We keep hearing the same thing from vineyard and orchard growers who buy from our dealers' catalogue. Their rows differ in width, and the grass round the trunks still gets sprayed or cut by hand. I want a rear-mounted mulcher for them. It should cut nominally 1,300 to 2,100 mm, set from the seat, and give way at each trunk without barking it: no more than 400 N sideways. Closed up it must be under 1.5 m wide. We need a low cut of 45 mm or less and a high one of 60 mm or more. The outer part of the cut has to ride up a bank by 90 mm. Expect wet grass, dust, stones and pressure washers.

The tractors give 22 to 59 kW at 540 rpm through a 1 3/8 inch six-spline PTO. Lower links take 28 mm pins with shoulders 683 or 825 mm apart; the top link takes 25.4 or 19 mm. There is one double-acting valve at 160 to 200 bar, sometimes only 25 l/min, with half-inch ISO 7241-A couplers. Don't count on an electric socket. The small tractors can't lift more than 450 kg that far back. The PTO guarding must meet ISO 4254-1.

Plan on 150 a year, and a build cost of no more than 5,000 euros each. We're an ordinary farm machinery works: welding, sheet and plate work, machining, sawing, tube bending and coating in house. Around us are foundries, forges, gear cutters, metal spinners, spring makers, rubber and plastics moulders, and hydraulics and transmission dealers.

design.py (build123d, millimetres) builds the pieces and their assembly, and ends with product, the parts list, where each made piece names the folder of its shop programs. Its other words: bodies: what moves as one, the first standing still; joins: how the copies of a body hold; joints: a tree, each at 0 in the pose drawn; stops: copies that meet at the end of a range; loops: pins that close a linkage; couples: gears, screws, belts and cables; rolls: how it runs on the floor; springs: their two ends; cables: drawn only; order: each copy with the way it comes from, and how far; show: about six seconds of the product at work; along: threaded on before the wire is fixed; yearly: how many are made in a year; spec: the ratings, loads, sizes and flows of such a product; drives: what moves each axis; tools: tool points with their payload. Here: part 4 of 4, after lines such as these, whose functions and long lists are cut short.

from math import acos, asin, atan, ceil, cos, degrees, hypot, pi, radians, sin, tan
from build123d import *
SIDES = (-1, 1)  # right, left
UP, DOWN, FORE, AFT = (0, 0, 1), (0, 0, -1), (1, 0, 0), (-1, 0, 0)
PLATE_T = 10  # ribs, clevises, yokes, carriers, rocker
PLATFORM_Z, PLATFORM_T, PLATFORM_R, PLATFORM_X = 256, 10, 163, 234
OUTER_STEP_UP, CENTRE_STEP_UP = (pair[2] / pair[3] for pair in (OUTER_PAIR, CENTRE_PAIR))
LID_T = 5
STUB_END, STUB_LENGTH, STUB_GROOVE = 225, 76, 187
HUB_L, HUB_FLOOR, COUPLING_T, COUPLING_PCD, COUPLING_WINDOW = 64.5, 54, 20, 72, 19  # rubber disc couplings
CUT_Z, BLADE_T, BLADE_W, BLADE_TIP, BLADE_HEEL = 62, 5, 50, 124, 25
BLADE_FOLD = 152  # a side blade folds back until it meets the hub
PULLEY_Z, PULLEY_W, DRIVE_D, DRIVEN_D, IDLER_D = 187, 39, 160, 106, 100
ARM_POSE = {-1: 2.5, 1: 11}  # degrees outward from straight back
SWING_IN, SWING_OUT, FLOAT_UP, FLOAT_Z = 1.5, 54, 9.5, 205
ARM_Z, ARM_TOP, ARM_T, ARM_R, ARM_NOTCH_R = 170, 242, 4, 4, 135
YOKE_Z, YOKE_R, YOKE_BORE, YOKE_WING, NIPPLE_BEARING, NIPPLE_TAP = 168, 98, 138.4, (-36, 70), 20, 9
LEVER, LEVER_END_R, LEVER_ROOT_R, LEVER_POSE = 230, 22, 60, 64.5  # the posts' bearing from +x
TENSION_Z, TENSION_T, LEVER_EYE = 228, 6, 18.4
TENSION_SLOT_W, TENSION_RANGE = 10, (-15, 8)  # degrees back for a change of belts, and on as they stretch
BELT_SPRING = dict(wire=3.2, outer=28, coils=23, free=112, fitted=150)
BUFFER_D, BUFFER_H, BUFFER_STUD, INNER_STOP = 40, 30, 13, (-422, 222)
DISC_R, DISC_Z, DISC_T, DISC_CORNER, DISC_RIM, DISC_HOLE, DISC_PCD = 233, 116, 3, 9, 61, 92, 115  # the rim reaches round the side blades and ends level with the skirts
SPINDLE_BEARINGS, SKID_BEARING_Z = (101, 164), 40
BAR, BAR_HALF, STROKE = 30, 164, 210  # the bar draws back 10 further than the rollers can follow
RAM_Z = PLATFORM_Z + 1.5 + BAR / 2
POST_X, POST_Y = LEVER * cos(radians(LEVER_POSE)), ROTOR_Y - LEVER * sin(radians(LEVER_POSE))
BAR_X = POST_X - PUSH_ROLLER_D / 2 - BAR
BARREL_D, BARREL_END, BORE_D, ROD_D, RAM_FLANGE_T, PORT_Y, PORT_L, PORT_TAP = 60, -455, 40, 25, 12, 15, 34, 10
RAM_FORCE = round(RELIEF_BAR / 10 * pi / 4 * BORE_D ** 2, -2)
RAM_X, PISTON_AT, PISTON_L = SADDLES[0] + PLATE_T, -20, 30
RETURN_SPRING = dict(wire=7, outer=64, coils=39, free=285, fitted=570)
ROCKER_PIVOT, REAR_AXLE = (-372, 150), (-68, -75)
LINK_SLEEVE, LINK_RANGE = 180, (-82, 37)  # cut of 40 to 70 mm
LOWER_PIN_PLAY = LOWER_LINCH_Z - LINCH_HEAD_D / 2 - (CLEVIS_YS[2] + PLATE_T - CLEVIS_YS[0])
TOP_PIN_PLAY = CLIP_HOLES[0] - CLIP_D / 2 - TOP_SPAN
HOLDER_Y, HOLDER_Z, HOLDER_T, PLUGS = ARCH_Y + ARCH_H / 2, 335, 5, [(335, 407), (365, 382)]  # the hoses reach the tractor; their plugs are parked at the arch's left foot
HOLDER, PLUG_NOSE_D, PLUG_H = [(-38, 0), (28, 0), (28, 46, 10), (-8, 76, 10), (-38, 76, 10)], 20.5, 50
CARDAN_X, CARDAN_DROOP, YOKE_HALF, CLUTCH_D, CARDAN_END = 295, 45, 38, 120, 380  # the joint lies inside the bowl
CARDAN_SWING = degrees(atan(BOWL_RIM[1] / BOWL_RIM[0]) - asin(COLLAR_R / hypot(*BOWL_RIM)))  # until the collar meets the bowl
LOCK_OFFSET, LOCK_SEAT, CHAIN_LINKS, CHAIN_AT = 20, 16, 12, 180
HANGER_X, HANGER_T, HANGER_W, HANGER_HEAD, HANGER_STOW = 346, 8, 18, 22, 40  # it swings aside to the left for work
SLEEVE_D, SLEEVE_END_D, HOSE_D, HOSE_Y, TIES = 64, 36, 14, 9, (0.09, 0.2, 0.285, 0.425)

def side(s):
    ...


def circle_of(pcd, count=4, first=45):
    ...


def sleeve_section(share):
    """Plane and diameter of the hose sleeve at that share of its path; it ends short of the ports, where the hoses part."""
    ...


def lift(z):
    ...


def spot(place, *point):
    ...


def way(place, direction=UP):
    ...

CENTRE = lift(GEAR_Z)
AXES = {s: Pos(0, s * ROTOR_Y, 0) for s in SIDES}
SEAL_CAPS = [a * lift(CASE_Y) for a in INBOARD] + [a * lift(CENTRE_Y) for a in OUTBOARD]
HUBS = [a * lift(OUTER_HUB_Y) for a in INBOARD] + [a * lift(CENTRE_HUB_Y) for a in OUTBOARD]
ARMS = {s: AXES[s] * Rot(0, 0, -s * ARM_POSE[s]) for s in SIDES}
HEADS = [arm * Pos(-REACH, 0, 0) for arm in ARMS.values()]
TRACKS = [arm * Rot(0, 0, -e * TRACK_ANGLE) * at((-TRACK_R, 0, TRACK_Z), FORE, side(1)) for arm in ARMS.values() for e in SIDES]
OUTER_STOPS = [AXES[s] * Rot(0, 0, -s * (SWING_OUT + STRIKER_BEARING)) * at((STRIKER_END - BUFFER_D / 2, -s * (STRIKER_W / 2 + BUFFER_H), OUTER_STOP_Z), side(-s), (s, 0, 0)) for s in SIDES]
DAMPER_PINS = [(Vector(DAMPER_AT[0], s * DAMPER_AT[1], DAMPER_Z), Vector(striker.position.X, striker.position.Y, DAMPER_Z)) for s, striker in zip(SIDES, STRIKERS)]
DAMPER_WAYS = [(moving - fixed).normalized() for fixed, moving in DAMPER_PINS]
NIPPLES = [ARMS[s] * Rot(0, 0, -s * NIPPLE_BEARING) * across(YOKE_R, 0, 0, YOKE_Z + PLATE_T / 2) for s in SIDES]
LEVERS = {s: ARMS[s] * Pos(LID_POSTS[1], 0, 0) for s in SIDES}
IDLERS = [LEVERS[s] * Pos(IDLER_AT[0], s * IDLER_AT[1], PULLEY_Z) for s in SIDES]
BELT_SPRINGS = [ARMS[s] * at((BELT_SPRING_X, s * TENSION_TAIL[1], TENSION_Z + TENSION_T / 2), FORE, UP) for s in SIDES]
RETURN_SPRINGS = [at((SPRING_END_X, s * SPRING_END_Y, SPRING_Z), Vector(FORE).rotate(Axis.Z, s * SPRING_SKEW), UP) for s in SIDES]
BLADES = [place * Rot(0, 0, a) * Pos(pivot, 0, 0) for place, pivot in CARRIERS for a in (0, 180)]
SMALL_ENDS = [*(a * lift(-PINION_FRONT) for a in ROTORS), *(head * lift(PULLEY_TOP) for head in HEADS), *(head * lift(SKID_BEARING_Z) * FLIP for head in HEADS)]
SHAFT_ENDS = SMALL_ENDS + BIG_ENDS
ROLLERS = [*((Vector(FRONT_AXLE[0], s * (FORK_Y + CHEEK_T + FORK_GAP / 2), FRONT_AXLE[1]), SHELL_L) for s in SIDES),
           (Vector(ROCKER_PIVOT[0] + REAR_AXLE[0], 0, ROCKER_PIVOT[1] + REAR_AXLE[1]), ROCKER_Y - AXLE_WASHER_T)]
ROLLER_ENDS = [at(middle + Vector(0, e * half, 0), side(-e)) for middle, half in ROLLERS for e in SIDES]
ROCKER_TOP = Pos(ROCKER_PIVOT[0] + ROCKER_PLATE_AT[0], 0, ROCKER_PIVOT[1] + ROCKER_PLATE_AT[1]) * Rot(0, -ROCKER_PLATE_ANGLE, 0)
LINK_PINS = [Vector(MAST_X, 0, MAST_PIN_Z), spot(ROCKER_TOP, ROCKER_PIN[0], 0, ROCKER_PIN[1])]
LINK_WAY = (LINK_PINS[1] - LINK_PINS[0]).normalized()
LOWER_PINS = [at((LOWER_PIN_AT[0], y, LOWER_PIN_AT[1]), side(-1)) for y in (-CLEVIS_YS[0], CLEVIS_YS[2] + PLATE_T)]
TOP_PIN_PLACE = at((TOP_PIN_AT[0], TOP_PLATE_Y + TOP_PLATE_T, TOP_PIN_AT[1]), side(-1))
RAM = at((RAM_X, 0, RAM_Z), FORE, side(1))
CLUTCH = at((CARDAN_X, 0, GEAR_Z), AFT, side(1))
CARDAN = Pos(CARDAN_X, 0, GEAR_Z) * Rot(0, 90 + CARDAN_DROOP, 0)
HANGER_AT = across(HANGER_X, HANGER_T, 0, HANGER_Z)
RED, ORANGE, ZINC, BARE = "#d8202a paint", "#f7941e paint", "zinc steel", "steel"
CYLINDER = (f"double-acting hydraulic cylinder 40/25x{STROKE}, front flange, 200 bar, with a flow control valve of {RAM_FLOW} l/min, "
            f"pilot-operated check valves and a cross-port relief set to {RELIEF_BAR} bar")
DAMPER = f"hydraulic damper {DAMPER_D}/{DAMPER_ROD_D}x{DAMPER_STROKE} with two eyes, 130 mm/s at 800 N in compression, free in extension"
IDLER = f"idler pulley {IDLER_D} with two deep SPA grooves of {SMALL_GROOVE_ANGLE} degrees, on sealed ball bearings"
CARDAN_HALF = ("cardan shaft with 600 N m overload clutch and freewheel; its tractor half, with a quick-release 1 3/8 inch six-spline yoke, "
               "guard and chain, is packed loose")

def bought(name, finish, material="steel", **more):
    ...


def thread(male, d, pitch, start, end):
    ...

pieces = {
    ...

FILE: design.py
    "Input shim": bought("shim rings DIN 988 35x45, a pack of 0.3 to 1.3", BARE),
    "Axle ring": bought("support ring DIN 988 S 20x28x2", ZINC),
    "Wheel washer": bought("thick washer 10.5x40x4", ZINC),
    "Post washer": bought("thick washer DIN 7349 M12", ZINC),
    "Cover washer": bought("body washer 10.5x40x2", ZINC),
    "Wide washer": bought("wide washer DIN 9021 M8", ZINC),
    "Shaft seal": bought("radial shaft seal DIN 3760 45x55x7", "black rubber", "rubber NBR"),
    "Input seal": bought("radial shaft seal DIN 3760 50x68x8", "black rubber", "rubber NBR"),
    "Rotor seal": bought("radial shaft seal DIN 3760 40x80x10", "black rubber", "rubber NBR"),
    "Breather": bought("gearbox breather M10", ZINC, threads=thread(True, 10, 1.5, [0, 0, 0], [0, 0, -LID_T])),
    "Level plug": bought("oil level plug M10", RED, threads=thread(True, 10, 1.5, [0, 0, 0], [0, 0, -12])),
    "Drain plug": bought("magnetic oil drain plug M10", RED, threads=thread(True, 10, 1.5, [0, 0, 0], [0, 0, -12])),
    "Filler plug": bought("vented oil filler plug M16", ZINC, threads=thread(True, 16, 2, [0, 0, 0], [0, 0, -12])),
    "Buffer": bought(f"rubber buffer {BUFFER_D}x{BUFFER_H} with M8x{BUFFER_STUD} stud", "black rubber", "rubber NR", threads=thread(True, 8, 1.25, [0, 0, 0], [0, 0, -BUFFER_STUD])),
    "Track stud": bought("sealed stud-type track roller KR 22 PP", BARE, grams=25, threads=thread(True, 10, 1, [0, 0, -10.8], [0, 0, -22.8])),
    "Track roller": bought("sealed stud-type track roller KR 22 PP", BARE, grams=20),
    "Coupling disc": bought("flexible coupling disc 104x20, six steel sleeves, 350 N m", "black rubber", "rubber NR", grams=400),
    "V-belt": bought("wrapped wedge belt SPA 1682", "black rubber", "rubber CR", grams=200),
    "Idler axle": bought(IDLER, ZINC, grams=100, threads=thread(False, 10, 1.5, [0, 0, TENSION_Z - PULLEY_Z], [0, 0, 0])),
    "Idler roller": bought(IDLER, ZINC, "aluminium 6061-T6", grams=750),
    "Damper barrel": bought(DAMPER, "black paint", grams=380),
    "Damper rod": bought(DAMPER, "chrome", grams=180),
    "Cylinder barrel": bought(CYLINDER, ORANGE, grams=4500,
                              threads=[t for s in SIDES for t in thread(False, 12, 1.5, [s * PORT_Y, 0, BARREL_END - RAM_X], [s * PORT_Y, 0, BARREL_END - RAM_X + PORT_TAP + 1.5])]),
    "Hose fitting": bought("crimped hose end with male stud ISO 9974 M12x1.5", ZINC, threads=thread(True, 12, 1.5, [0, 0, 0], [0, 0, 1 - PORT_TAP])),
    "Cylinder rod": bought(CYLINDER, "chrome", grams=1250,
                           threads=thread(False, 12, 1.75, [0, 0, BAR_X - RAM_X], [0, 0, BAR_X - RAM_X - 25])),
    "Height link sleeve": bought("self-locking adjusting spindle M22 with two eyes", ZINC),
    "Height link spindle": bought("self-locking adjusting spindle M22 with two eyes", ZINC),
    "Linch pin": bought("linch pin DIN 11023 9.5 with spring clip ring", ZINC),
    "Linch pin ring": bought("linch pin DIN 11023 9.5 with spring clip ring", ZINC, "spring steel", flexible=True),
    "Top pin clip": bought("R-clip 4 mm for pins of 19 to 26", ZINC, "spring steel", flexible=True),
    "Hose plug": bought("hydraulic plug ISO 7241-A 1/2", ZINC),
    "Hose sleeve": bought("woven hose protection sleeve 60", "#55ecdc fabric", "fabric", grams=150),
    "Cable tie": bought("cable tie 5 mm", "black plastic", "PA6", flexible=True),
    "Input bowl": bought("PTO guard bowl 220x205", "#2a2c30 plastic", "HDPE"),
    "Chain link": bought("PTO guard chain 3 mm", ZINC),
    "Cardan clutch": bought(CARDAN_HALF, "black paint", grams=4500,
                            threads=thread(False, 10, 1.5, [LOCK_SEAT, LOCK_OFFSET, CARDAN_X - STUB_GROOVE], [-28, LOCK_OFFSET, CARDAN_X - STUB_GROOVE])),
    "Cardan cross": bought(CARDAN_HALF, BARE),
    "Cardan tube": bought(CARDAN_HALF, "blackened steel"),
    "Cardan guard": bought(CARDAN_HALF, "#26282c plastic", "HDPE"),
}


def each(names, *numbers):
    """Copies of those pieces, by number; ranges are taken whole."""
    flat = [k for n in numbers for k in (n if isinstance(n, range) else [n])]
    return [f"{name}-{k}" for name in names.split(", ") for k in flat]


def lot(index, count):
    """The numbers of the index-th set of so many copies."""
    return range((index - 1) * count + 1, index * count + 1)


def bearing(size, *numbers):
    return each(f"Bearing {size} inner ring, Bearing {size} outer ring", *numbers)


def join(how, first, others):
    joins.extend([first, other, how] for other in others)


def hinge(name, on, moves, place, axis=UP, **more):
    joints.append({"name": name, "type": "hinge", "on": on, "moves": moves, "at": place.position, "axis": way(place, axis), **more})


def put(names, direction=None, travel=60, **more):
    return {"put": names, **({"from": Vector(direction), "travel": travel} if direction is not None else {}), **more}


def group(name, *steps):
    return {"group": name, "steps": list(steps)}


HANDS = [(1, -1, "right"), (2, 1, "left")]  # number, side, word
# The rubber discs let the three parts of the cross shaft give a little, and the chain hangs loose on its guard
bodies = {
    "frame": each("Deck plate", 1),
    "input": [*each("Input shaft, Input shim, Input wheel, Bearing 30207 inner ring, Bearing 32008 inner ring, Cardan clutch, Clutch lock screw", 1), "Wheel washer-5", "End bolt-11"],
    "hanger": each("Shaft hanger", 1),
    "cardan cross": each("Cardan cross", 1),
    "cardan tube": each("Cardan tube", 1),
    "cardan guard": each("Cardan guard", 1) + each("Chain link", lot(1, CHAIN_LINKS)),
    "cross shaft": [*each("Cross shaft, Cross pinion", 1), *each("Wheel shaft, Bevel wheel, Coupling disc", 1, 2), *each("Coupling hub, Wheel washer", lot(1, 4)),
                    *each("End bolt", range(7, 11)), *each("Coupling screw", lot(1, 12)), *each("Bearing 32007 inner ring", lot(1, 6))],
    "ram": each("Cylinder rod, Push bar, Push bar bolt", 1),
    "rocker": [*each("Rocker plate, Rear axle", 1), *each("Rocker leg, Rocker lug", 1, 2), *each("Axle washer, Axle ring", 3), *each("Axle bolt, Bearing 6204 inner ring", 5, 6), *each("Link bolt, Link nut", 2)],
    "rear roller": ["Rear roller tube-1", *each("Roller shell, Roller hub, Bearing 6204 outer ring", 5, 6)],
    "link sleeve": each("Height link sleeve", 1),
    "link spindle": each("Height link spindle", 1),
}
joins, joints, stops, springs = [], [], [], []
loops = [{"between": ["link spindle", "rocker"], "at": LINK_PINS[1], "axis": side(1)}]
# The cardan half is parked in the hanger's cradle. For work it is lifted level, into the tractor's half, and the hanger is swung aside.
AT_WORK = {"cardan pitch": -CARDAN_DROOP, "hanger": HANGER_STOW}
hinge("PTO", "frame", "input", CENTRE, FORE, after=AT_WORK)
hinge("cardan yaw", "input", "cardan cross", CLUTCH, side(1), range=[-CARDAN_SWING, CARDAN_SWING], after=AT_WORK, holds_by="hand")
hinge("cardan pitch", "cardan cross", "cardan tube", CARDAN, side(1), range=[-CARDAN_DROOP - CARDAN_SWING, 0], holds_by="hand")
hinge("hanger", "frame", "hanger", HANGER_AT, range=[0, HANGER_STOW], after={"cardan pitch": -CARDAN_DROOP}, holds_by=each("Hanger spring, Shaft hanger", 1))
stops += [{"joint": "cardan pitch", "at": 0, "between": each("Cardan guard, Shaft hanger", 1)},
          {"joint": "cardan pitch", "at": -CARDAN_DROOP - CARDAN_SWING, "between": each("Cardan guard, Input bowl", 1)},
          *({"joint": "hanger", "at": angle, "between": each("Shaft hanger, Arch", 1)} for angle in (0, HANGER_STOW))]
hinge("guard bearing", "cardan tube", "cardan guard", CARDAN * lift(130))
hinge("cross shaft", "frame", "cross shaft", CENTRE, side(1))
hinge("rocker", "frame", "rocker", Pos(ROCKER_PIVOT[0], 0, ROCKER_PIVOT[1]), side(1))
hinge("rear roller", "rocker", "rear roller", Pos(ROLLERS[2][0]), side(1))
hinge("link tilt", "frame", "link sleeve", Pos(LINK_PINS[0]), side(1))
joints += [
    # The height link is a self-locking spindle: it is turned in its sleeve, and its thread holds the setting
    {"name": "cutting height", "type": "slide", "on": "link sleeve", "moves": "link spindle", "at": LINK_PINS[0], "axis": LINK_WAY, "range": LINK_RANGE,
     "holds_by": each("Height link sleeve, Height link spindle", 1)},
    {"name": "width ram", "type": "slide", "on": "frame", "moves": "ram", "at": RAM.position, "axis": FORE, "range": [-STROKE, 0]},
]
# The rotors sweep inward at the front and throw the cuttings back between them, out under the rear lip
couples = [{"follows": "cross shaft", "drive": "PTO", "ratio": CENTRE_STEP_UP, "between": each("Cross pinion, Input wheel", 1)}]

for n, s, hand in HANDS:
    arm, head, pair = ARMS[s], HEADS[n - 1], lot(n, 2)
    # The push roller turns on its post, the swing bushes float between yoke and hub, and the belts run and bend as the arm floats
    bodies.update({
        f"{hand} roller": each("Roller shell, Roller hub, Bearing 6204 outer ring", pair),
        f"{hand} rotor": each("Rotor shaft, Bevel pinion, Bearing 6207 inner ring, Bearing 6208 inner ring, Drive pulley, Main hub, Main carrier, Rotor washer, Rotor bolt", n)
        + each("End washer, End bolt", n) + each("Blade bush, Blade bolt, Blade nut", pair),
        f"{hand} yoke": each("Yoke plate, Striker, Pulley guard, Grease nipple, Lever pad, Lever post, Post washer, Post bolt, Push roller, Roller bush", n)
        + each("Yoke cheek, Swing bush, Pivot bush, Pivot bolt", pair) + each("Damper screw", 2 * n),
        f"{hand} damper": each("Damper barrel", n),
        f"{hand} damper rod": each("Damper rod", n),
        f"{hand} arm": each("Arm body, Arm end, Arm lid, Anchor lug, Belt spring, Hood, Spindle housing, Circlip 52, Circlip 65, Bearing 6013 inner ring", n)
        + each("Arm ear, Lid post, Post sleeve, Cover washer, Lid bolt, Track lug, Track stud, Track nut, V-belt, Hood bracket, Hood gusset, Hood bolt, Hood nut, Bearing 6205 outer ring", pair)
        + each("Hood post, Hood post bolt", pair) + each("Housing washer, Housing bolt", lot(n, 4)),
        f"{hand} tensioner": each("Tension lever, Idler axle, Idler bolt", n),
        f"{hand} idler": each("Idler roller", n),
        f"{hand} cutter": each("Side spindle, Side pulley, Side hub, Side carrier", n) + each("Bearing 6205 inner ring", pair) + each("Bearing 6204 inner ring", 6 + n)
        + each("End washer, End bolt", 2 + n, 4 + n) + each("Blade bush, Blade bolt, Blade nut", lot(2 + n, 2)),
        f"{hand} disc": each("Guard disc, Disc hub, Rim pad, Bearing 6013 outer ring", n) + each("Disc bolt", lot(n, 4)),
        f"{hand} skid": each("Skid dish, Skid hub, Skid cap, Circlip 47", n) + each("Bearing 6204 outer ring", 6 + n),
    })
    swing = [SWING_IN - ARM_POSE[s], SWING_OUT - ARM_POSE[s]]
    hinge(f"{hand} roller", "frame", f"{hand} roller", Pos(ROLLERS[n - 1][0]), side(1))
    hinge(f"{hand} rotor", "frame", f"{hand} rotor", AXES[s] * lift(PLATFORM_Z))
    # The spring swings the arm out as far as the push bar lets its roller go; the ram draws it in, and a trunk lifts the roller off the bar.
    hinge(f"{hand} swing", "frame", f"{hand} yoke", AXES[s] * lift(YOKE_Z), (0, 0, -s), range=swing, after={"width ram": -STROKE})
    hinge(f"{hand} float", f"{hand} yoke", f"{hand} arm", arm * lift(FLOAT_Z), side(1), range=[0, FLOAT_UP], holds_by="load")  # the ground lifts it
    # The damper lets the arm swing out at about 45 degrees a second, and does not resist a trunk
    hinge(f"{hand} damper", "frame", f"{hand} damper", Pos(DAMPER_PINS[n - 1][0]))
    joints.append({"name": f"{hand} damper stroke", "type": "slide", "on": f"{hand} damper", "moves": f"{hand} damper rod", "at": DAMPER_PINS[n - 1][0], "axis": DAMPER_WAYS[n - 1]})
    loops.append({"between": [f"{hand} damper rod", f"{hand} yoke"], "at": DAMPER_PINS[n - 1][1], "axis": UP})
    # New belts stop the lever at 0; its slot lets it follow them 8 degrees further as they stretch
    hinge(f"{hand} tensioner", f"{hand} arm", f"{hand} tensioner", LEVERS[s] * lift(TENSION_Z), (0, 0, -s), range=[TENSION_RANGE[0], 0])
    hinge(f"{hand} idler", f"{hand} tensioner", f"{hand} idler", IDLERS[n - 1] * lift(PULLEY_W / 2))
    for k in pair:
        bodies[f"track roller {k}"] = each("Track roller", k)
        hinge(f"track roller {k}", f"{hand} arm", f"track roller {k}", TRACKS[k - 1] * lift(6))
    for part, z in (("cutter", ARM_Z), ("disc", DISC_Z)):
        hinge(f"{hand} {part}", f"{hand} arm", f"{hand} {part}", head * lift(z))
    hinge(f"{hand} skid", f"{hand} cutter", f"{hand} skid", head * lift(SKID_BEARING_Z))
    for carrier_body, numbers, limits in ((f"{hand} rotor", pair, {}), (f"{hand} cutter", lot(2 + n, 2), {"range": [-BLADE_FOLD, BLADE_FOLD]})):
        for k in numbers:
            bodies[f"blade {k}"] = each("Blade", k)
            hinge(f"blade {k}", carrier_body, f"blade {k}", BLADES[k - 1] * lift(CUT_Z), **limits)
    couples += [{"follows": f"{hand} rotor", "drive": "cross shaft", "ratio": -s * OUTER_STEP_UP, "between": each("Bevel pinion, Bevel wheel", n)},
                *({"follows": f"{hand} cutter", "drive": f"{hand} rotor", "between": each("Side pulley, Drive pulley", n), "belt": belt} for belt in each("V-belt", pair))]
    stops += [{"joint": f"{hand} swing", "at": swing[0], "between": [f"Arm body-{n}", f"Buffer-{2 + n}"]},
              {"joint": f"{hand} swing", "at": swing[1], "between": [f"Striker-{n}", f"Buffer-{n}"]},
              {"joint": f"{hand} float", "at": 0, "between": [f"Track roller-{2 * n}", "Deck plate-1"]},
              {"joint": f"{hand} float", "at": FLOAT_UP, "between": [f"Arm ear-{2 * n}", f"Yoke plate-{n}"]}]
    for name, place, spring, first, second in (("Return spring", RETURN_SPRINGS[n - 1], RETURN_SPRING, "frame", f"{hand} yoke"),
                                               ("Belt spring", BELT_SPRINGS[n - 1], BELT_SPRING, f"{hand} tensioner", f"{hand} arm")):
        springs.append({"copy": f"{name}-{n}", "from": [first, place.position], "to": [second, spot(place, 0, 0, spring["fitted"])]})

    # Welds are laid before coating: MAG fillets, butt seams between the roller shells, and TIG with 309L on the stainless hose guide.
    join("weld", "Deck plate-1", each("Skirt, Front skirt, Apron side, Deck rib, Cylinder saddle, Stop lug, Damper post, Rear beam, Deck cheek", n))
    join("weld", f"Front skirt-{n}", each("Skirt, Apron side", n))
    join("weld", f"Saddle web-{n}", each("Deck plate", 1) + each("Cylinder saddle", 1, 2))
    join("weld", "Rear lip-1", each("Skirt", n))
    join("weld", "Front lip-1", each("Apron side", n))
    join("weld", "Platform wall-1", each("Deck rib", n))
    join("weld", "Arch-1", each("Foot plate, Top plate, Clevis back, Foot cap", n))
    join("weld", "Rocker plate-1", each("Rocker leg, Rocker lug", n))
    join("weld", "Platform-1", each("Gearbox flange", n))
    join("weld", "Rear roller tube-1", each("Roller shell", 4 + n))
    join("weld", f"Roller shell-{2 * n - 1}", each("Roller shell", 2 * n))
    for first, others in (("Front skirt", "Deck cheek"), ("Rear beam", "Mast leg"), ("Fork tube", "Inner fork arm, Outer fork arm"), ("Foot plate", "Foot gusset, Clevis back"),
                          ("Top plate", "Top boss"), ("Main hub", "Main carrier"), ("Side hub", "Side carrier"), ("Skid hub", "Skid dish"), ("Yoke plate", "Lever pad, Striker, Pulley guard"),
                          ("Arm body", "Arm end, Anchor lug")):
        join("weld", f"{first}-{n}", each(others, n))
    join("weld", f"Clevis back-{n}", each("Clevis plate", lot(n, 3)))
    for first, others in (("Yoke plate", "Yoke cheek"), ("Arm body", "Arm ear, Lid post, Track lug"), ("Hood", "Hood bracket, Hood gusset, Hood post")):
        join("weld", f"{first}-{n}", each(others, pair))
    join("press", f"Rotor shaft-{n}", each("Bearing 6207 inner ring, Bearing 6208 inner ring", n))
    join("press", f"Wheel shaft-{n}", each("Bearing 32007 inner ring", n, 4 + n))
    join("press", f"Side spindle-{n}", each("Bearing 6205 inner ring", pair) + each("Bearing 6204 inner ring", 6 + n))
    join("press", "Cross shaft-1", each("Bearing 32007 inner ring", 2 + n))
    join("press", f"Disc hub-{n}", each("Bearing 6013 outer ring", n))
    join("press", f"Skid hub-{n}", each("Bearing 6204 outer ring", 6 + n) + each("Skid cap", n))
    join("press", f"Push roller-{n}", each("Roller bush", n))
    # The bearing rings that stand still are push fits, which shoulders, caps and circlips hold endwise; seals and skid caps are 0.3 over their bores
    join("press", f"Outer gear case-{n}", each("Rotor seal, Bearing 6207 outer ring, Bearing 6208 outer ring", n) + each("Bearing 32007 outer ring", n, 4 + n))
    join("press", "Centre gear case-1", each("Bearing 32007 outer ring", 2 + n))
    join("press", f"Spindle housing-{n}", each("Bearing 6205 outer ring", pair) + each("Bearing 6013 inner ring", n))
    for seat, clip in (("Outer gear case", 80), ("Spindle housing", 52), ("Spindle housing", 65), ("Skid hub", 47)):
        join("snap", f"Circlip {clip}-{n}", each(seat, n))
    join("rests", f"Hose plug-{n}", each("Plug holder", 1))
    join("glue", f"Rim pad-{n}", each("Guard disc", n))

join("weld", "Deck plate-1", each("Front lip, Rear lip, Platform wall", 1))
join("weld", "Platform wall-1", each("Ledge", 1))
join("weld", "Cylinder saddle-2", each("Spring anchor", 1))
join("weld", "Platform-1", each("Bridge", 1))
join("weld", "Top plate-1", each("Hose guide", 1))
join("weld", "Arch-1", each("Hanger lug, Plug holder", 1))
for k in lot(1, 6):
    join("weld", f"Roller shell-{k}", each("Roller hub", k))
    join("press", f"Roller hub-{k}", each("Bearing 6204 outer ring", k))
for k in lot(1, 4):
    join("press", f"Seal cap-{k}", each("Shaft seal", k))
join("press", "Input shaft-1", each("Bearing 30207 inner ring, Bearing 32008 inner ring", 1))
join("press", "Input nose-1", each("Bearing 30207 outer ring, Bearing 32008 outer ring, Input seal", 1))
for k, (*keepers, pin) in enumerate([*(each("Linch pin, Linch pin ring, Lower hitch pin", n) for n in (1, 2)), each("Top pin clip, Top hitch pin", 1)], 1):
    join("snap", keepers[-1], [pin])
    bodies[f"hitch pin {k}"] = [pin, *keepers]
    # A hitch pin has end play between its head and its linch pin or clip, and pulls right out once that is drawn
    place, play = [*((place, LOWER_PIN_PLAY) for place in LOWER_PINS), (TOP_PIN_PLACE, TOP_PIN_PLAY)][k - 1]
    hinge(f"hitch pin {k}", "frame", f"hitch pin {k}", place * lift(PLATE_T / 2), type="turn-slide", range=[-play, 0], holds_by="hand")
join("tie", "Hose sleeve-1", each("Cable tie", lot(1, len(TIES))))
join("linked", "Chain link-1", each("Cardan guard", 1))
for k in lot(1, CHAIN_LINKS):
    join("linked", f"Chain link-{k}", each("Chain link", k % CHAIN_LINKS + 1))


def roller_steps(index, axle_copy, middle=()):
    a, b = lot(index, 2)
    return group(f"roller {index}", put([f"@roller end {a}"]), *(put([tube], side(1)) for tube in middle), put([f"@roller end {b}"], side(1)),
                 put(bearing(6204, a), side(-1)), put([axle_copy], side(1), 260), put(bearing(6204, b), side(1)), put(each("Axle washer", index), side(-1)), put(each("Axle ring", index), side(1)))

def end_steps(k):
    washer = f"End washer-{k}" if k <= len(SMALL_ENDS) else f"Wheel washer-{k - len(SMALL_ENDS)}"
    return [put([name], way(SHAFT_ENDS[k - 1]), 130) for name in (washer, f"End bolt-{k}")]


def seal_cap_steps(k):
    out = way(SEAL_CAPS[k - 1])
    return [put([f"@seal cap {k}"], out), put(each("Cap screw", lot(k, 4)), out), put(each("Coupling hub", k), out), *end_steps(6 + k)]


def blade_steps(index):
    numbers = lot(index, 2)
    return [*(put(each(name, numbers), DOWN) for name in ("Blade", "Blade bush", "Blade bolt")), put(each("Blade nut", numbers), UP)]


def both_ways(names, numbers, place=Location(), travel=50, inward=False):
    """The first copy comes from the right, the second from the left."""
    return [put(each(name, k), way(place, side(-e if inward else e)), travel) for name in names.split(", ") for k, e in zip(numbers, SIDES)]


order = [
    group("deck", put(each("Deck plate", 1)), *(put(each(name, k), DOWN) for name in ("Skirt", "Front skirt", "Apron side") for k in (1, 2)), put(each("Front lip", 1), FORE),
          put(each("Rear lip", 1), AFT), put(each("Deck cheek", 1, 2), FORE), put(each("Cylinder saddle, Stop lug, Damper post", 1, 2), UP), *both_ways("Saddle web", (1, 2)),
          put(each("Platform wall, Spring anchor", 1), UP), put(each("Ledge", 1), UP),
          put(each("Deck rib, Rear beam", 1, 2), UP, 130), put(each("Mast leg", 1, 2), UP)),
    group("platform", put(each("Platform", 1)), put(each("Gearbox flange", 1, 2), UP), put(each("Bridge", 1), UP), put(each("Foot bolt", lot(1, 8)), DOWN)),
    group("rocker", put(each("Rocker plate", 1)), put(each("Rocker lug", 1, 2), way(ROCKER_TOP)), *both_ways("Rocker leg", (1, 2))),
    group("headstock", put(each("Arch", 1)), *both_ways("Foot plate", (1, 2), inward=True), put(each("Clevis back", 1, 2), FORE), put(each("Foot gusset", 1, 2), AFT),
          *both_ways("Foot cap", (1, 2)), put(each("Clevis plate", lot(1, 6)), FORE), put(each("Top plate", 1, 2), UP), put(each("Top boss", 1, 2), UP),
          put(each("Plug holder", 1), side(1)), put(each("Hose guide", 1), side(-1)), put(each("Hanger lug", 1), DOWN)),
    *(group(f"roller end {k}", put(each("Roller shell", k)), put(each("Roller hub", k), way(end), 90)) for k, end in enumerate(ROLLER_ENDS, 1)),
    roller_steps(3, "Rear axle-1", each("Rear roller tube", 1)),
    *(group(f"seal cap {k}", put(each("Seal cap", k)), put(each("Shaft seal", k), way(SEAL_CAPS[k - 1], DOWN))) for k in lot(1, 4)),
    group("input shaft", put(each("Input shaft", 1)), put(bearing(32008, 1), AFT, 100)),
    group("input", put(each("Input nose", 1)), put(["@input shaft"], FORE, 120), put(each("Input seal", 1), FORE, 110), put(each("Input shim", 1), AFT),
          put(bearing(30207, 1), AFT), put(each("Input wheel", 1), AFT), *end_steps(11)),
    group("central gearbox", put(each("Centre gear case", 1)), put(each("Cross pinion", 1), path=[[0, 60, 0], [120, 0, 0]]), put(each("Cross shaft", 1), side(1), 260),
          *(put(bearing(32007, 2 + n), side(s), 80) for n, s, _ in HANDS), *seal_cap_steps(3), *seal_cap_steps(4), put(["@input"], FORE), put(each("Nose screw", lot(1, 6)), FORE),
          put(each("Drain plug", 3), DOWN), put(each("Level plug", 3), AFT), put(each("Filler plug", 1), UP)),
]
for n, s, hand in HANDS:
    arm, pair, out = ARMS[s], lot(n, 2), side(s)
    order += [
        roller_steps(n, f"Front axle-{n}"),
        group(f"{hand} fork", put(each("Fork tube", n)), put(each("Inner fork arm", n), side(-s)), put(each("Outer fork arm", n), out)),
        group(f"{hand} rotor shaft", put(each("Rotor shaft", n)), put(bearing(6207, n), UP), put(bearing(6208, n), DOWN, 240)),
        # Each bearing is pressed on while the far end of its shaft or housing is still open to the anvil.
        group(f"{hand} wheel shaft", put(each("Wheel shaft", n)), put(bearing(32007, 4 + n), out)),
        group(f"{hand} gearbox", put(each("Outer gear case", n)), put([f"@{hand} rotor shaft"], DOWN, 160), put(each("Circlip 80", n), DOWN, 230), put(each("Rotor seal", n), DOWN, 230),
              put(each("Bevel pinion", n), UP, 170), *end_steps(n), put(each("Bevel wheel", n), UP, 150), put([f"@{hand} wheel shaft"], out, 200),
              put(bearing(32007, n), side(-s), 80), put(each("Blind cap", n), out), put(each("Cap screw", lot(4 + n, 4)) + each("Level plug", n), out), *seal_cap_steps(n),
              put(each("Drain plug", n), side(-s)), put(each("Case lid", n), UP), put(each("Case lid screw", lot(n, 6)) + each("Breather", n), UP)),
        group(f"{hand} carrier", put(each("Main hub", n)), put(each("Main carrier", n), DOWN), *blade_steps(n)),
        group(f"{hand} side carrier", put(each("Side hub", n)), put(each("Side carrier", n), DOWN), *blade_steps(2 + n)),
        group(f"{hand} push roller", put(each("Push roller", n)), put(each("Roller bush", n), UP)),
        group(f"{hand} yoke", put(each("Yoke plate", n)), put(each("Yoke cheek", pair) + each("Striker, Pulley guard, Lever pad", n), UP, 80),
              put(each("Grease nipple", n), way(NIPPLES[n - 1]), 20), put(each("Swing bush", 2 * n - 1), UP, 90), put(each("Swing bush", 2 * n), DOWN),
              *(put([name], UP, 120) for name in (f"Lever post-{n}", f"@{hand} push roller", f"Post washer-{n}", f"Post bolt-{n}"))),
        group(f"{hand} hood", put(each("Hood", n)), put(each("Hood bracket", pair), UP), put(each("Hood gusset, Hood post", pair), UP, 100)),
        group(f"{hand} spindle", put(each("Side spindle", n)), put(bearing(6205, 2 * n - 1), DOWN, 90), put(bearing(6205, 2 * n), UP, 70)),
        group(f"{hand} disc", put(each("Disc hub", n)), put(bearing(6013, n), DOWN), put(each("Guard disc", n), DOWN), put(each("Disc bolt", lot(n, 4)), DOWN), put(each("Rim pad", n), UP, 80)),
        group(f"{hand} skid", put(each("Skid dish", n)), put(each("Skid hub", n), UP), put(bearing(6204, 6 + n), UP), put(each("Circlip 47", n), UP)),
        group(f"{hand} arm", put(each("Arm body", n)), put(each("Arm ear, Lid post, Track lug", pair) + each("Arm end", n), UP, 80), put(each("Anchor lug", n), way(arm, out)),
              *(put(each("Track stud, Track roller", k), path=[way(TRACKS[k - 1], (0, 0, 23.3)), [0, 0, -30]]) for k in pair),
              *(put(each("Track nut", k), path=[way(TRACKS[k - 1], (0, 0, -12)), [0, 0, -30]]) for k in pair),
              put(each("Spindle housing", n), DOWN), *(put(each(name, lot(n, 4)), UP, 90) for name in ("Housing washer", "Housing bolt")),
              put([f"@{hand} hood"], DOWN, 180), *both_ways("Hood bolt", pair, arm), *both_ways("Hood nut", pair, arm, 30, True), put(each("Hood post bolt", pair), UP, 90),
              put([f"@{hand} disc"], DOWN, 110), put(each("Circlip 65", n), DOWN, 90), put([f"@{hand} spindle"], UP, 210), put(each("Circlip 52", n), UP, 70),
              put([f"@{hand} side carrier"], DOWN, 70), put([f"@{hand} skid"], DOWN), *end_steps(4 + n), put(each("Side pulley", n), UP, 70), *end_steps(2 + n),
              put(each("Skid cap", n), DOWN), put(each("Idler axle, Idler roller", n), UP), put(each("Tension lever", n), path=[way(arm, (0, -40 * s, 0)), [0, 0, 40]]),
              put(each("Idler bolt", n) + each("Post sleeve", pair), UP)),
    ]
order += [
    group("drive", put(["@platform"]), put(["@central gearbox"], UP), put(each("Bridge bolt", lot(1, 4)), DOWN, 150)),
    put(["@deck"]),
    put(each("Front flap", 1), FORE), put(each("Wide washer", lot(1, 4)), FORE), put(each("Flap bolt", lot(1, 4)), FORE),
    put(["@rocker"], AFT, 150), *both_ways("Pivot bush, Pivot bolt", (5, 6), inward=True), put(["@roller 3"], AFT, 200), *both_ways("Axle bolt", (5, 6)),
    *both_ways("Buffer", (3, 4), travel=20),
    put(each("Cylinder barrel, Cylinder rod", 1), path=[[0, 0, 33], [300, 0, 0], [0, 0, 100]]), put(each("Cylinder bolt", 1, 2), FORE), put(each("Hose fitting", 1, 2), AFT),
    put(each("Height link sleeve, Height link spindle", 1), UP, 200), put(each("Link bolt", 1, 2), side(-1), 82), put(each("Link nut", 1, 2), side(1), 30),
]
for n, s, hand in HANDS:
    arm, pair = ARMS[s], lot(n, 2)
    order += [
        put([f"@{hand} fork"], side(s)), put(each("Fork bolt", lot(n, 4)), side(-s), 30), put([f"@roller {n}"], FORE, 150), *both_ways("Axle bolt", pair),
        put(each("Buffer", n), way(OUTER_STOPS[n - 1], DOWN), 20),
        put([f"@{hand} yoke"], path=[[-140, 0, 0], [0, 0, 150]]), put(each("Swing hub", n), UP, 100), put(each("Swing hub bolt", lot(n, 4)), DOWN),
        put(each("Damper barrel, Damper rod", n), UP, 100), put(each("Damper screw", pair), UP),
        put([f"@{hand} arm"], path=[way(arm, (-60, 0, 0)), [0, 0, 260]]), *both_ways("Pivot bush, Pivot bolt", pair, arm, 40), put(each("Drive pulley", n), UP, 80),
        # The endless belts are laid slack over the pulleys, and each spring is stretched onto its seats
        put(each("V-belt", pair), in_place="wound"), put(each("Return spring", n), UP),
    ]
order += [
    put(["@drive"], UP, 520), put(each("Platform bolt", lot(1, 8)) + each("Platform screw", 1, 2), UP),
    # Each outer gearbox is lowered by itself, uncoupled, so its shaft can be turned to find the pulley's splines; the belts are tensioned after that.
    put(["@right gearbox"], UP, 480), put(["@left gearbox"], UP, 480),
    *(put(each("Foot nut", range(k, 9, 2)), path=[[0, 0, 20], [0, 30 * s, 0], [200, 0, 0]]) for k, s, _ in HANDS),
    put(each("Coupling disc", 1, 2), UP, 140),
    *(put(each("Coupling screw", 3 * k + j), path=[way(hub, (0, 0, 41)), way(hub, (x, y, 0)), way(hub, (8 * x, 0, 0))])
      for k, hub in enumerate(HUBS) for j, (x, y) in enumerate(circle_of(COUPLING_PCD, 3, 0), 1)),
    *(put(each("Belt spring", n), way(ARMS[s], side(s))) for n, s, _ in HANDS),
    put(each("Push bar", 1), path=[[0, 0, 45], [250, 0, 0]]), put(each("Push bar bolt", 1), FORE),
    # The second carrier goes on square to the first; whatever the couplings' places, its six splines bring it within 30 degrees of that, and the blades clear.
    put(["@right carrier"], DOWN, 190), put(["@left carrier"], DOWN, 190), put(each("Rotor washer", 1, 2), DOWN), put(each("Rotor bolt", 1, 2), DOWN),
    put(each("Arm lid", 1, 2), UP), put(each("Shaft guard", 1), UP, 200), put(each("Cover washer", lot(1, 8)), UP), put(each("Lid bolt, Guard bolt", lot(1, 4)), UP),
    put(each("Input bowl", 1), FORE, 100), put(each("Wide washer", lot(2, 4)), FORE, 220), put(each("Bowl bolt", lot(1, 4)), FORE, 220),
    put(["@headstock"], FORE, 300), *(put(each("Headstock bolt", lot(n, 4)), side(-s), 40) for n, s, _ in HANDS),
    put(each("Hanger bolt", 1), AFT, 40), *(put(each(name, 1), FORE, 40) for name in ("Shaft hanger", "Hanger spring", "Hanger nut")),
    put(each("Cardan clutch, Cardan cross, Cardan tube, Cardan guard", 1), FORE, 300), put(each("Clutch lock screw", 1), side(1), 140),
    *(put(each("Chain link", k), in_place="wound") for k in lot(1, CHAIN_LINKS)),  # one welded chain, wound round the guard and closed by its snap hook
    put(each("Lower hitch pin", 1, 2) + each("Top hitch pin", 1), side(1), 210), put(each("Linch pin, Linch pin ring", 1, 2), DOWN), put(each("Top pin clip", 1), DOWN, 50),
    put(each("Hose plug", 1, 2), UP), put(each("Hose sleeve", 1), in_place="threaded"), put(each("Cable tie", lot(1, len(TIES))), in_place="tied"),
]


def hose(s, plug, lead):
    """From its plug up the outside of the arch, in a stiff bow that stands clear of the top plates' edges, through the sleeve, to the cylinder port on side s."""
    inside = [sleeve_section(k / 18)[0] for k in range(1, 18)]
    points = [(Vector(*plug, HOLDER_Z + HOLDER_T + PLUG_H), UP), *lead, *((p.origin + p.x_dir * s * HOSE_Y, p.z_dir) for p in inside), (Vector(BARREL_END - PORT_L, s * PORT_Y, RAM_Z), FORE)]
    return {"d": HOSE_D, "finish": "black rubber", "through": [["frame", point, direction] for point, direction in points]}


def running(turn, seconds, more):
    return {"move": {"PTO": turn, "guard bearing": -turn, "roll": turn * 5 / 3, **more}, "seconds": seconds, "steady": True}


def spread(angle):
    """The bar draws back, and each arm follows it by that angle, or as far as its buffer."""
    back = POST_X - LEVER * cos(radians(LEVER_POSE + angle))
    return {"width ram": -ceil(back), **{f"{hand} swing": min(angle, SWING_OUT - ARM_POSE[s]) for _, s, hand in HANDS}}


LEFT_OPEN = SWING_OUT - ARM_POSE[1]
product = {
    "name": "Orchard mulcher with two swing arms, 1300 to 2100 mm",
    "yearly": 150,
    "pieces": pieces,
    "bodies": bodies,
    "joins": joins,
    "joints": joints,
    "stops": stops,
    "couples": couples,
    "springs": springs,
    "loops": loops,
    # The relief valve limits the ram to 3.1 kN, and the two return springs pull 2 kN at most. The rotors have no motor: the tractor's PTO turns them.
    "drives": [{"joint": "width ram", "by": each("Cylinder barrel, Cylinder rod", 1), "rated": RAM_FORCE, "peak": RAM_FORCE, "speed": 150}],
    "tools": [{"on": f"Spindle housing-{n}", "at": spot(HEADS[n - 1], 0, 0, CUT_Z), "payload_kg": 0} for n in (1, 2)],  # the side cutters; they carry nothing
    "rolls": {"along": FORE, "wheels": [["right roller", *each("Roller shell", 1, 2)], ["left roller", *each("Roller shell", 3, 4)], ["rear roller", "Rear roller tube-1"]]},
    # Supply: PTO, 540 rpm, from a tractor of 22 to 59 kW; the cutters take about 22 kW, and the clutch slips at 34.
    # One double-acting valve, 160 to 200 bar, with a hose to each side of the piston.
    # There are no electrics; the driver stops the machine by disengaging the PTO.
    "cables": [hose(-1, PLUGS[1], [((360, 385, 600), (0, -0.15, 1)), ((362, 280, 760), (0, -0.85, 0.5)), ((370, 125, 845), (0.1, -0.65, 0.75)),
                                   ((398, 0, 947), (0.15, -1, -0.15)), ((392, -78, 896), (-0.45, -0.2, -0.85)), ((321, -66, 799), (-0.65, 0.15, -0.75)),
                                   ((279, -24, 761), (-0.75, 0.55, -0.35))]),
               hose(1, PLUGS[0], [((325, 470, 630), UP), ((330, 330, 780), (0, -0.95, 0.25)), ((338, 150, 845), (0, -0.7, 0.7)),
                                  ((338, 46, 925), side(-1)), ((340, -4, 865), (-0.15, 0, -1)), ((322, 2, 800), (-0.4, 0.1, -0.9)), ((279, 1, 752), (-0.95, 0.1, -0.3))])],
    "order": order,
    "show": [{"move": {"cardan pitch": -CARDAN_DROOP}, "seconds": 0.7}, {"move": {"hanger": HANGER_STOW}, "seconds": 0.5},
             running(135, 1.2, spread(LEFT_OPEN)), running(180, 0.4, spread(SWING_OUT)), running(270, 0.8, {"right float": FLOAT_UP}),
             running(360, 0.8, {"right float": 0, "left float": FLOAT_UP}), running(405, 0.4, spread(LEFT_OPEN)), running(540, 1.2, {"left float": 0, **spread(0)})],
    "spec": {"grams": 424000, "size": [None, 1340, 914]},
}
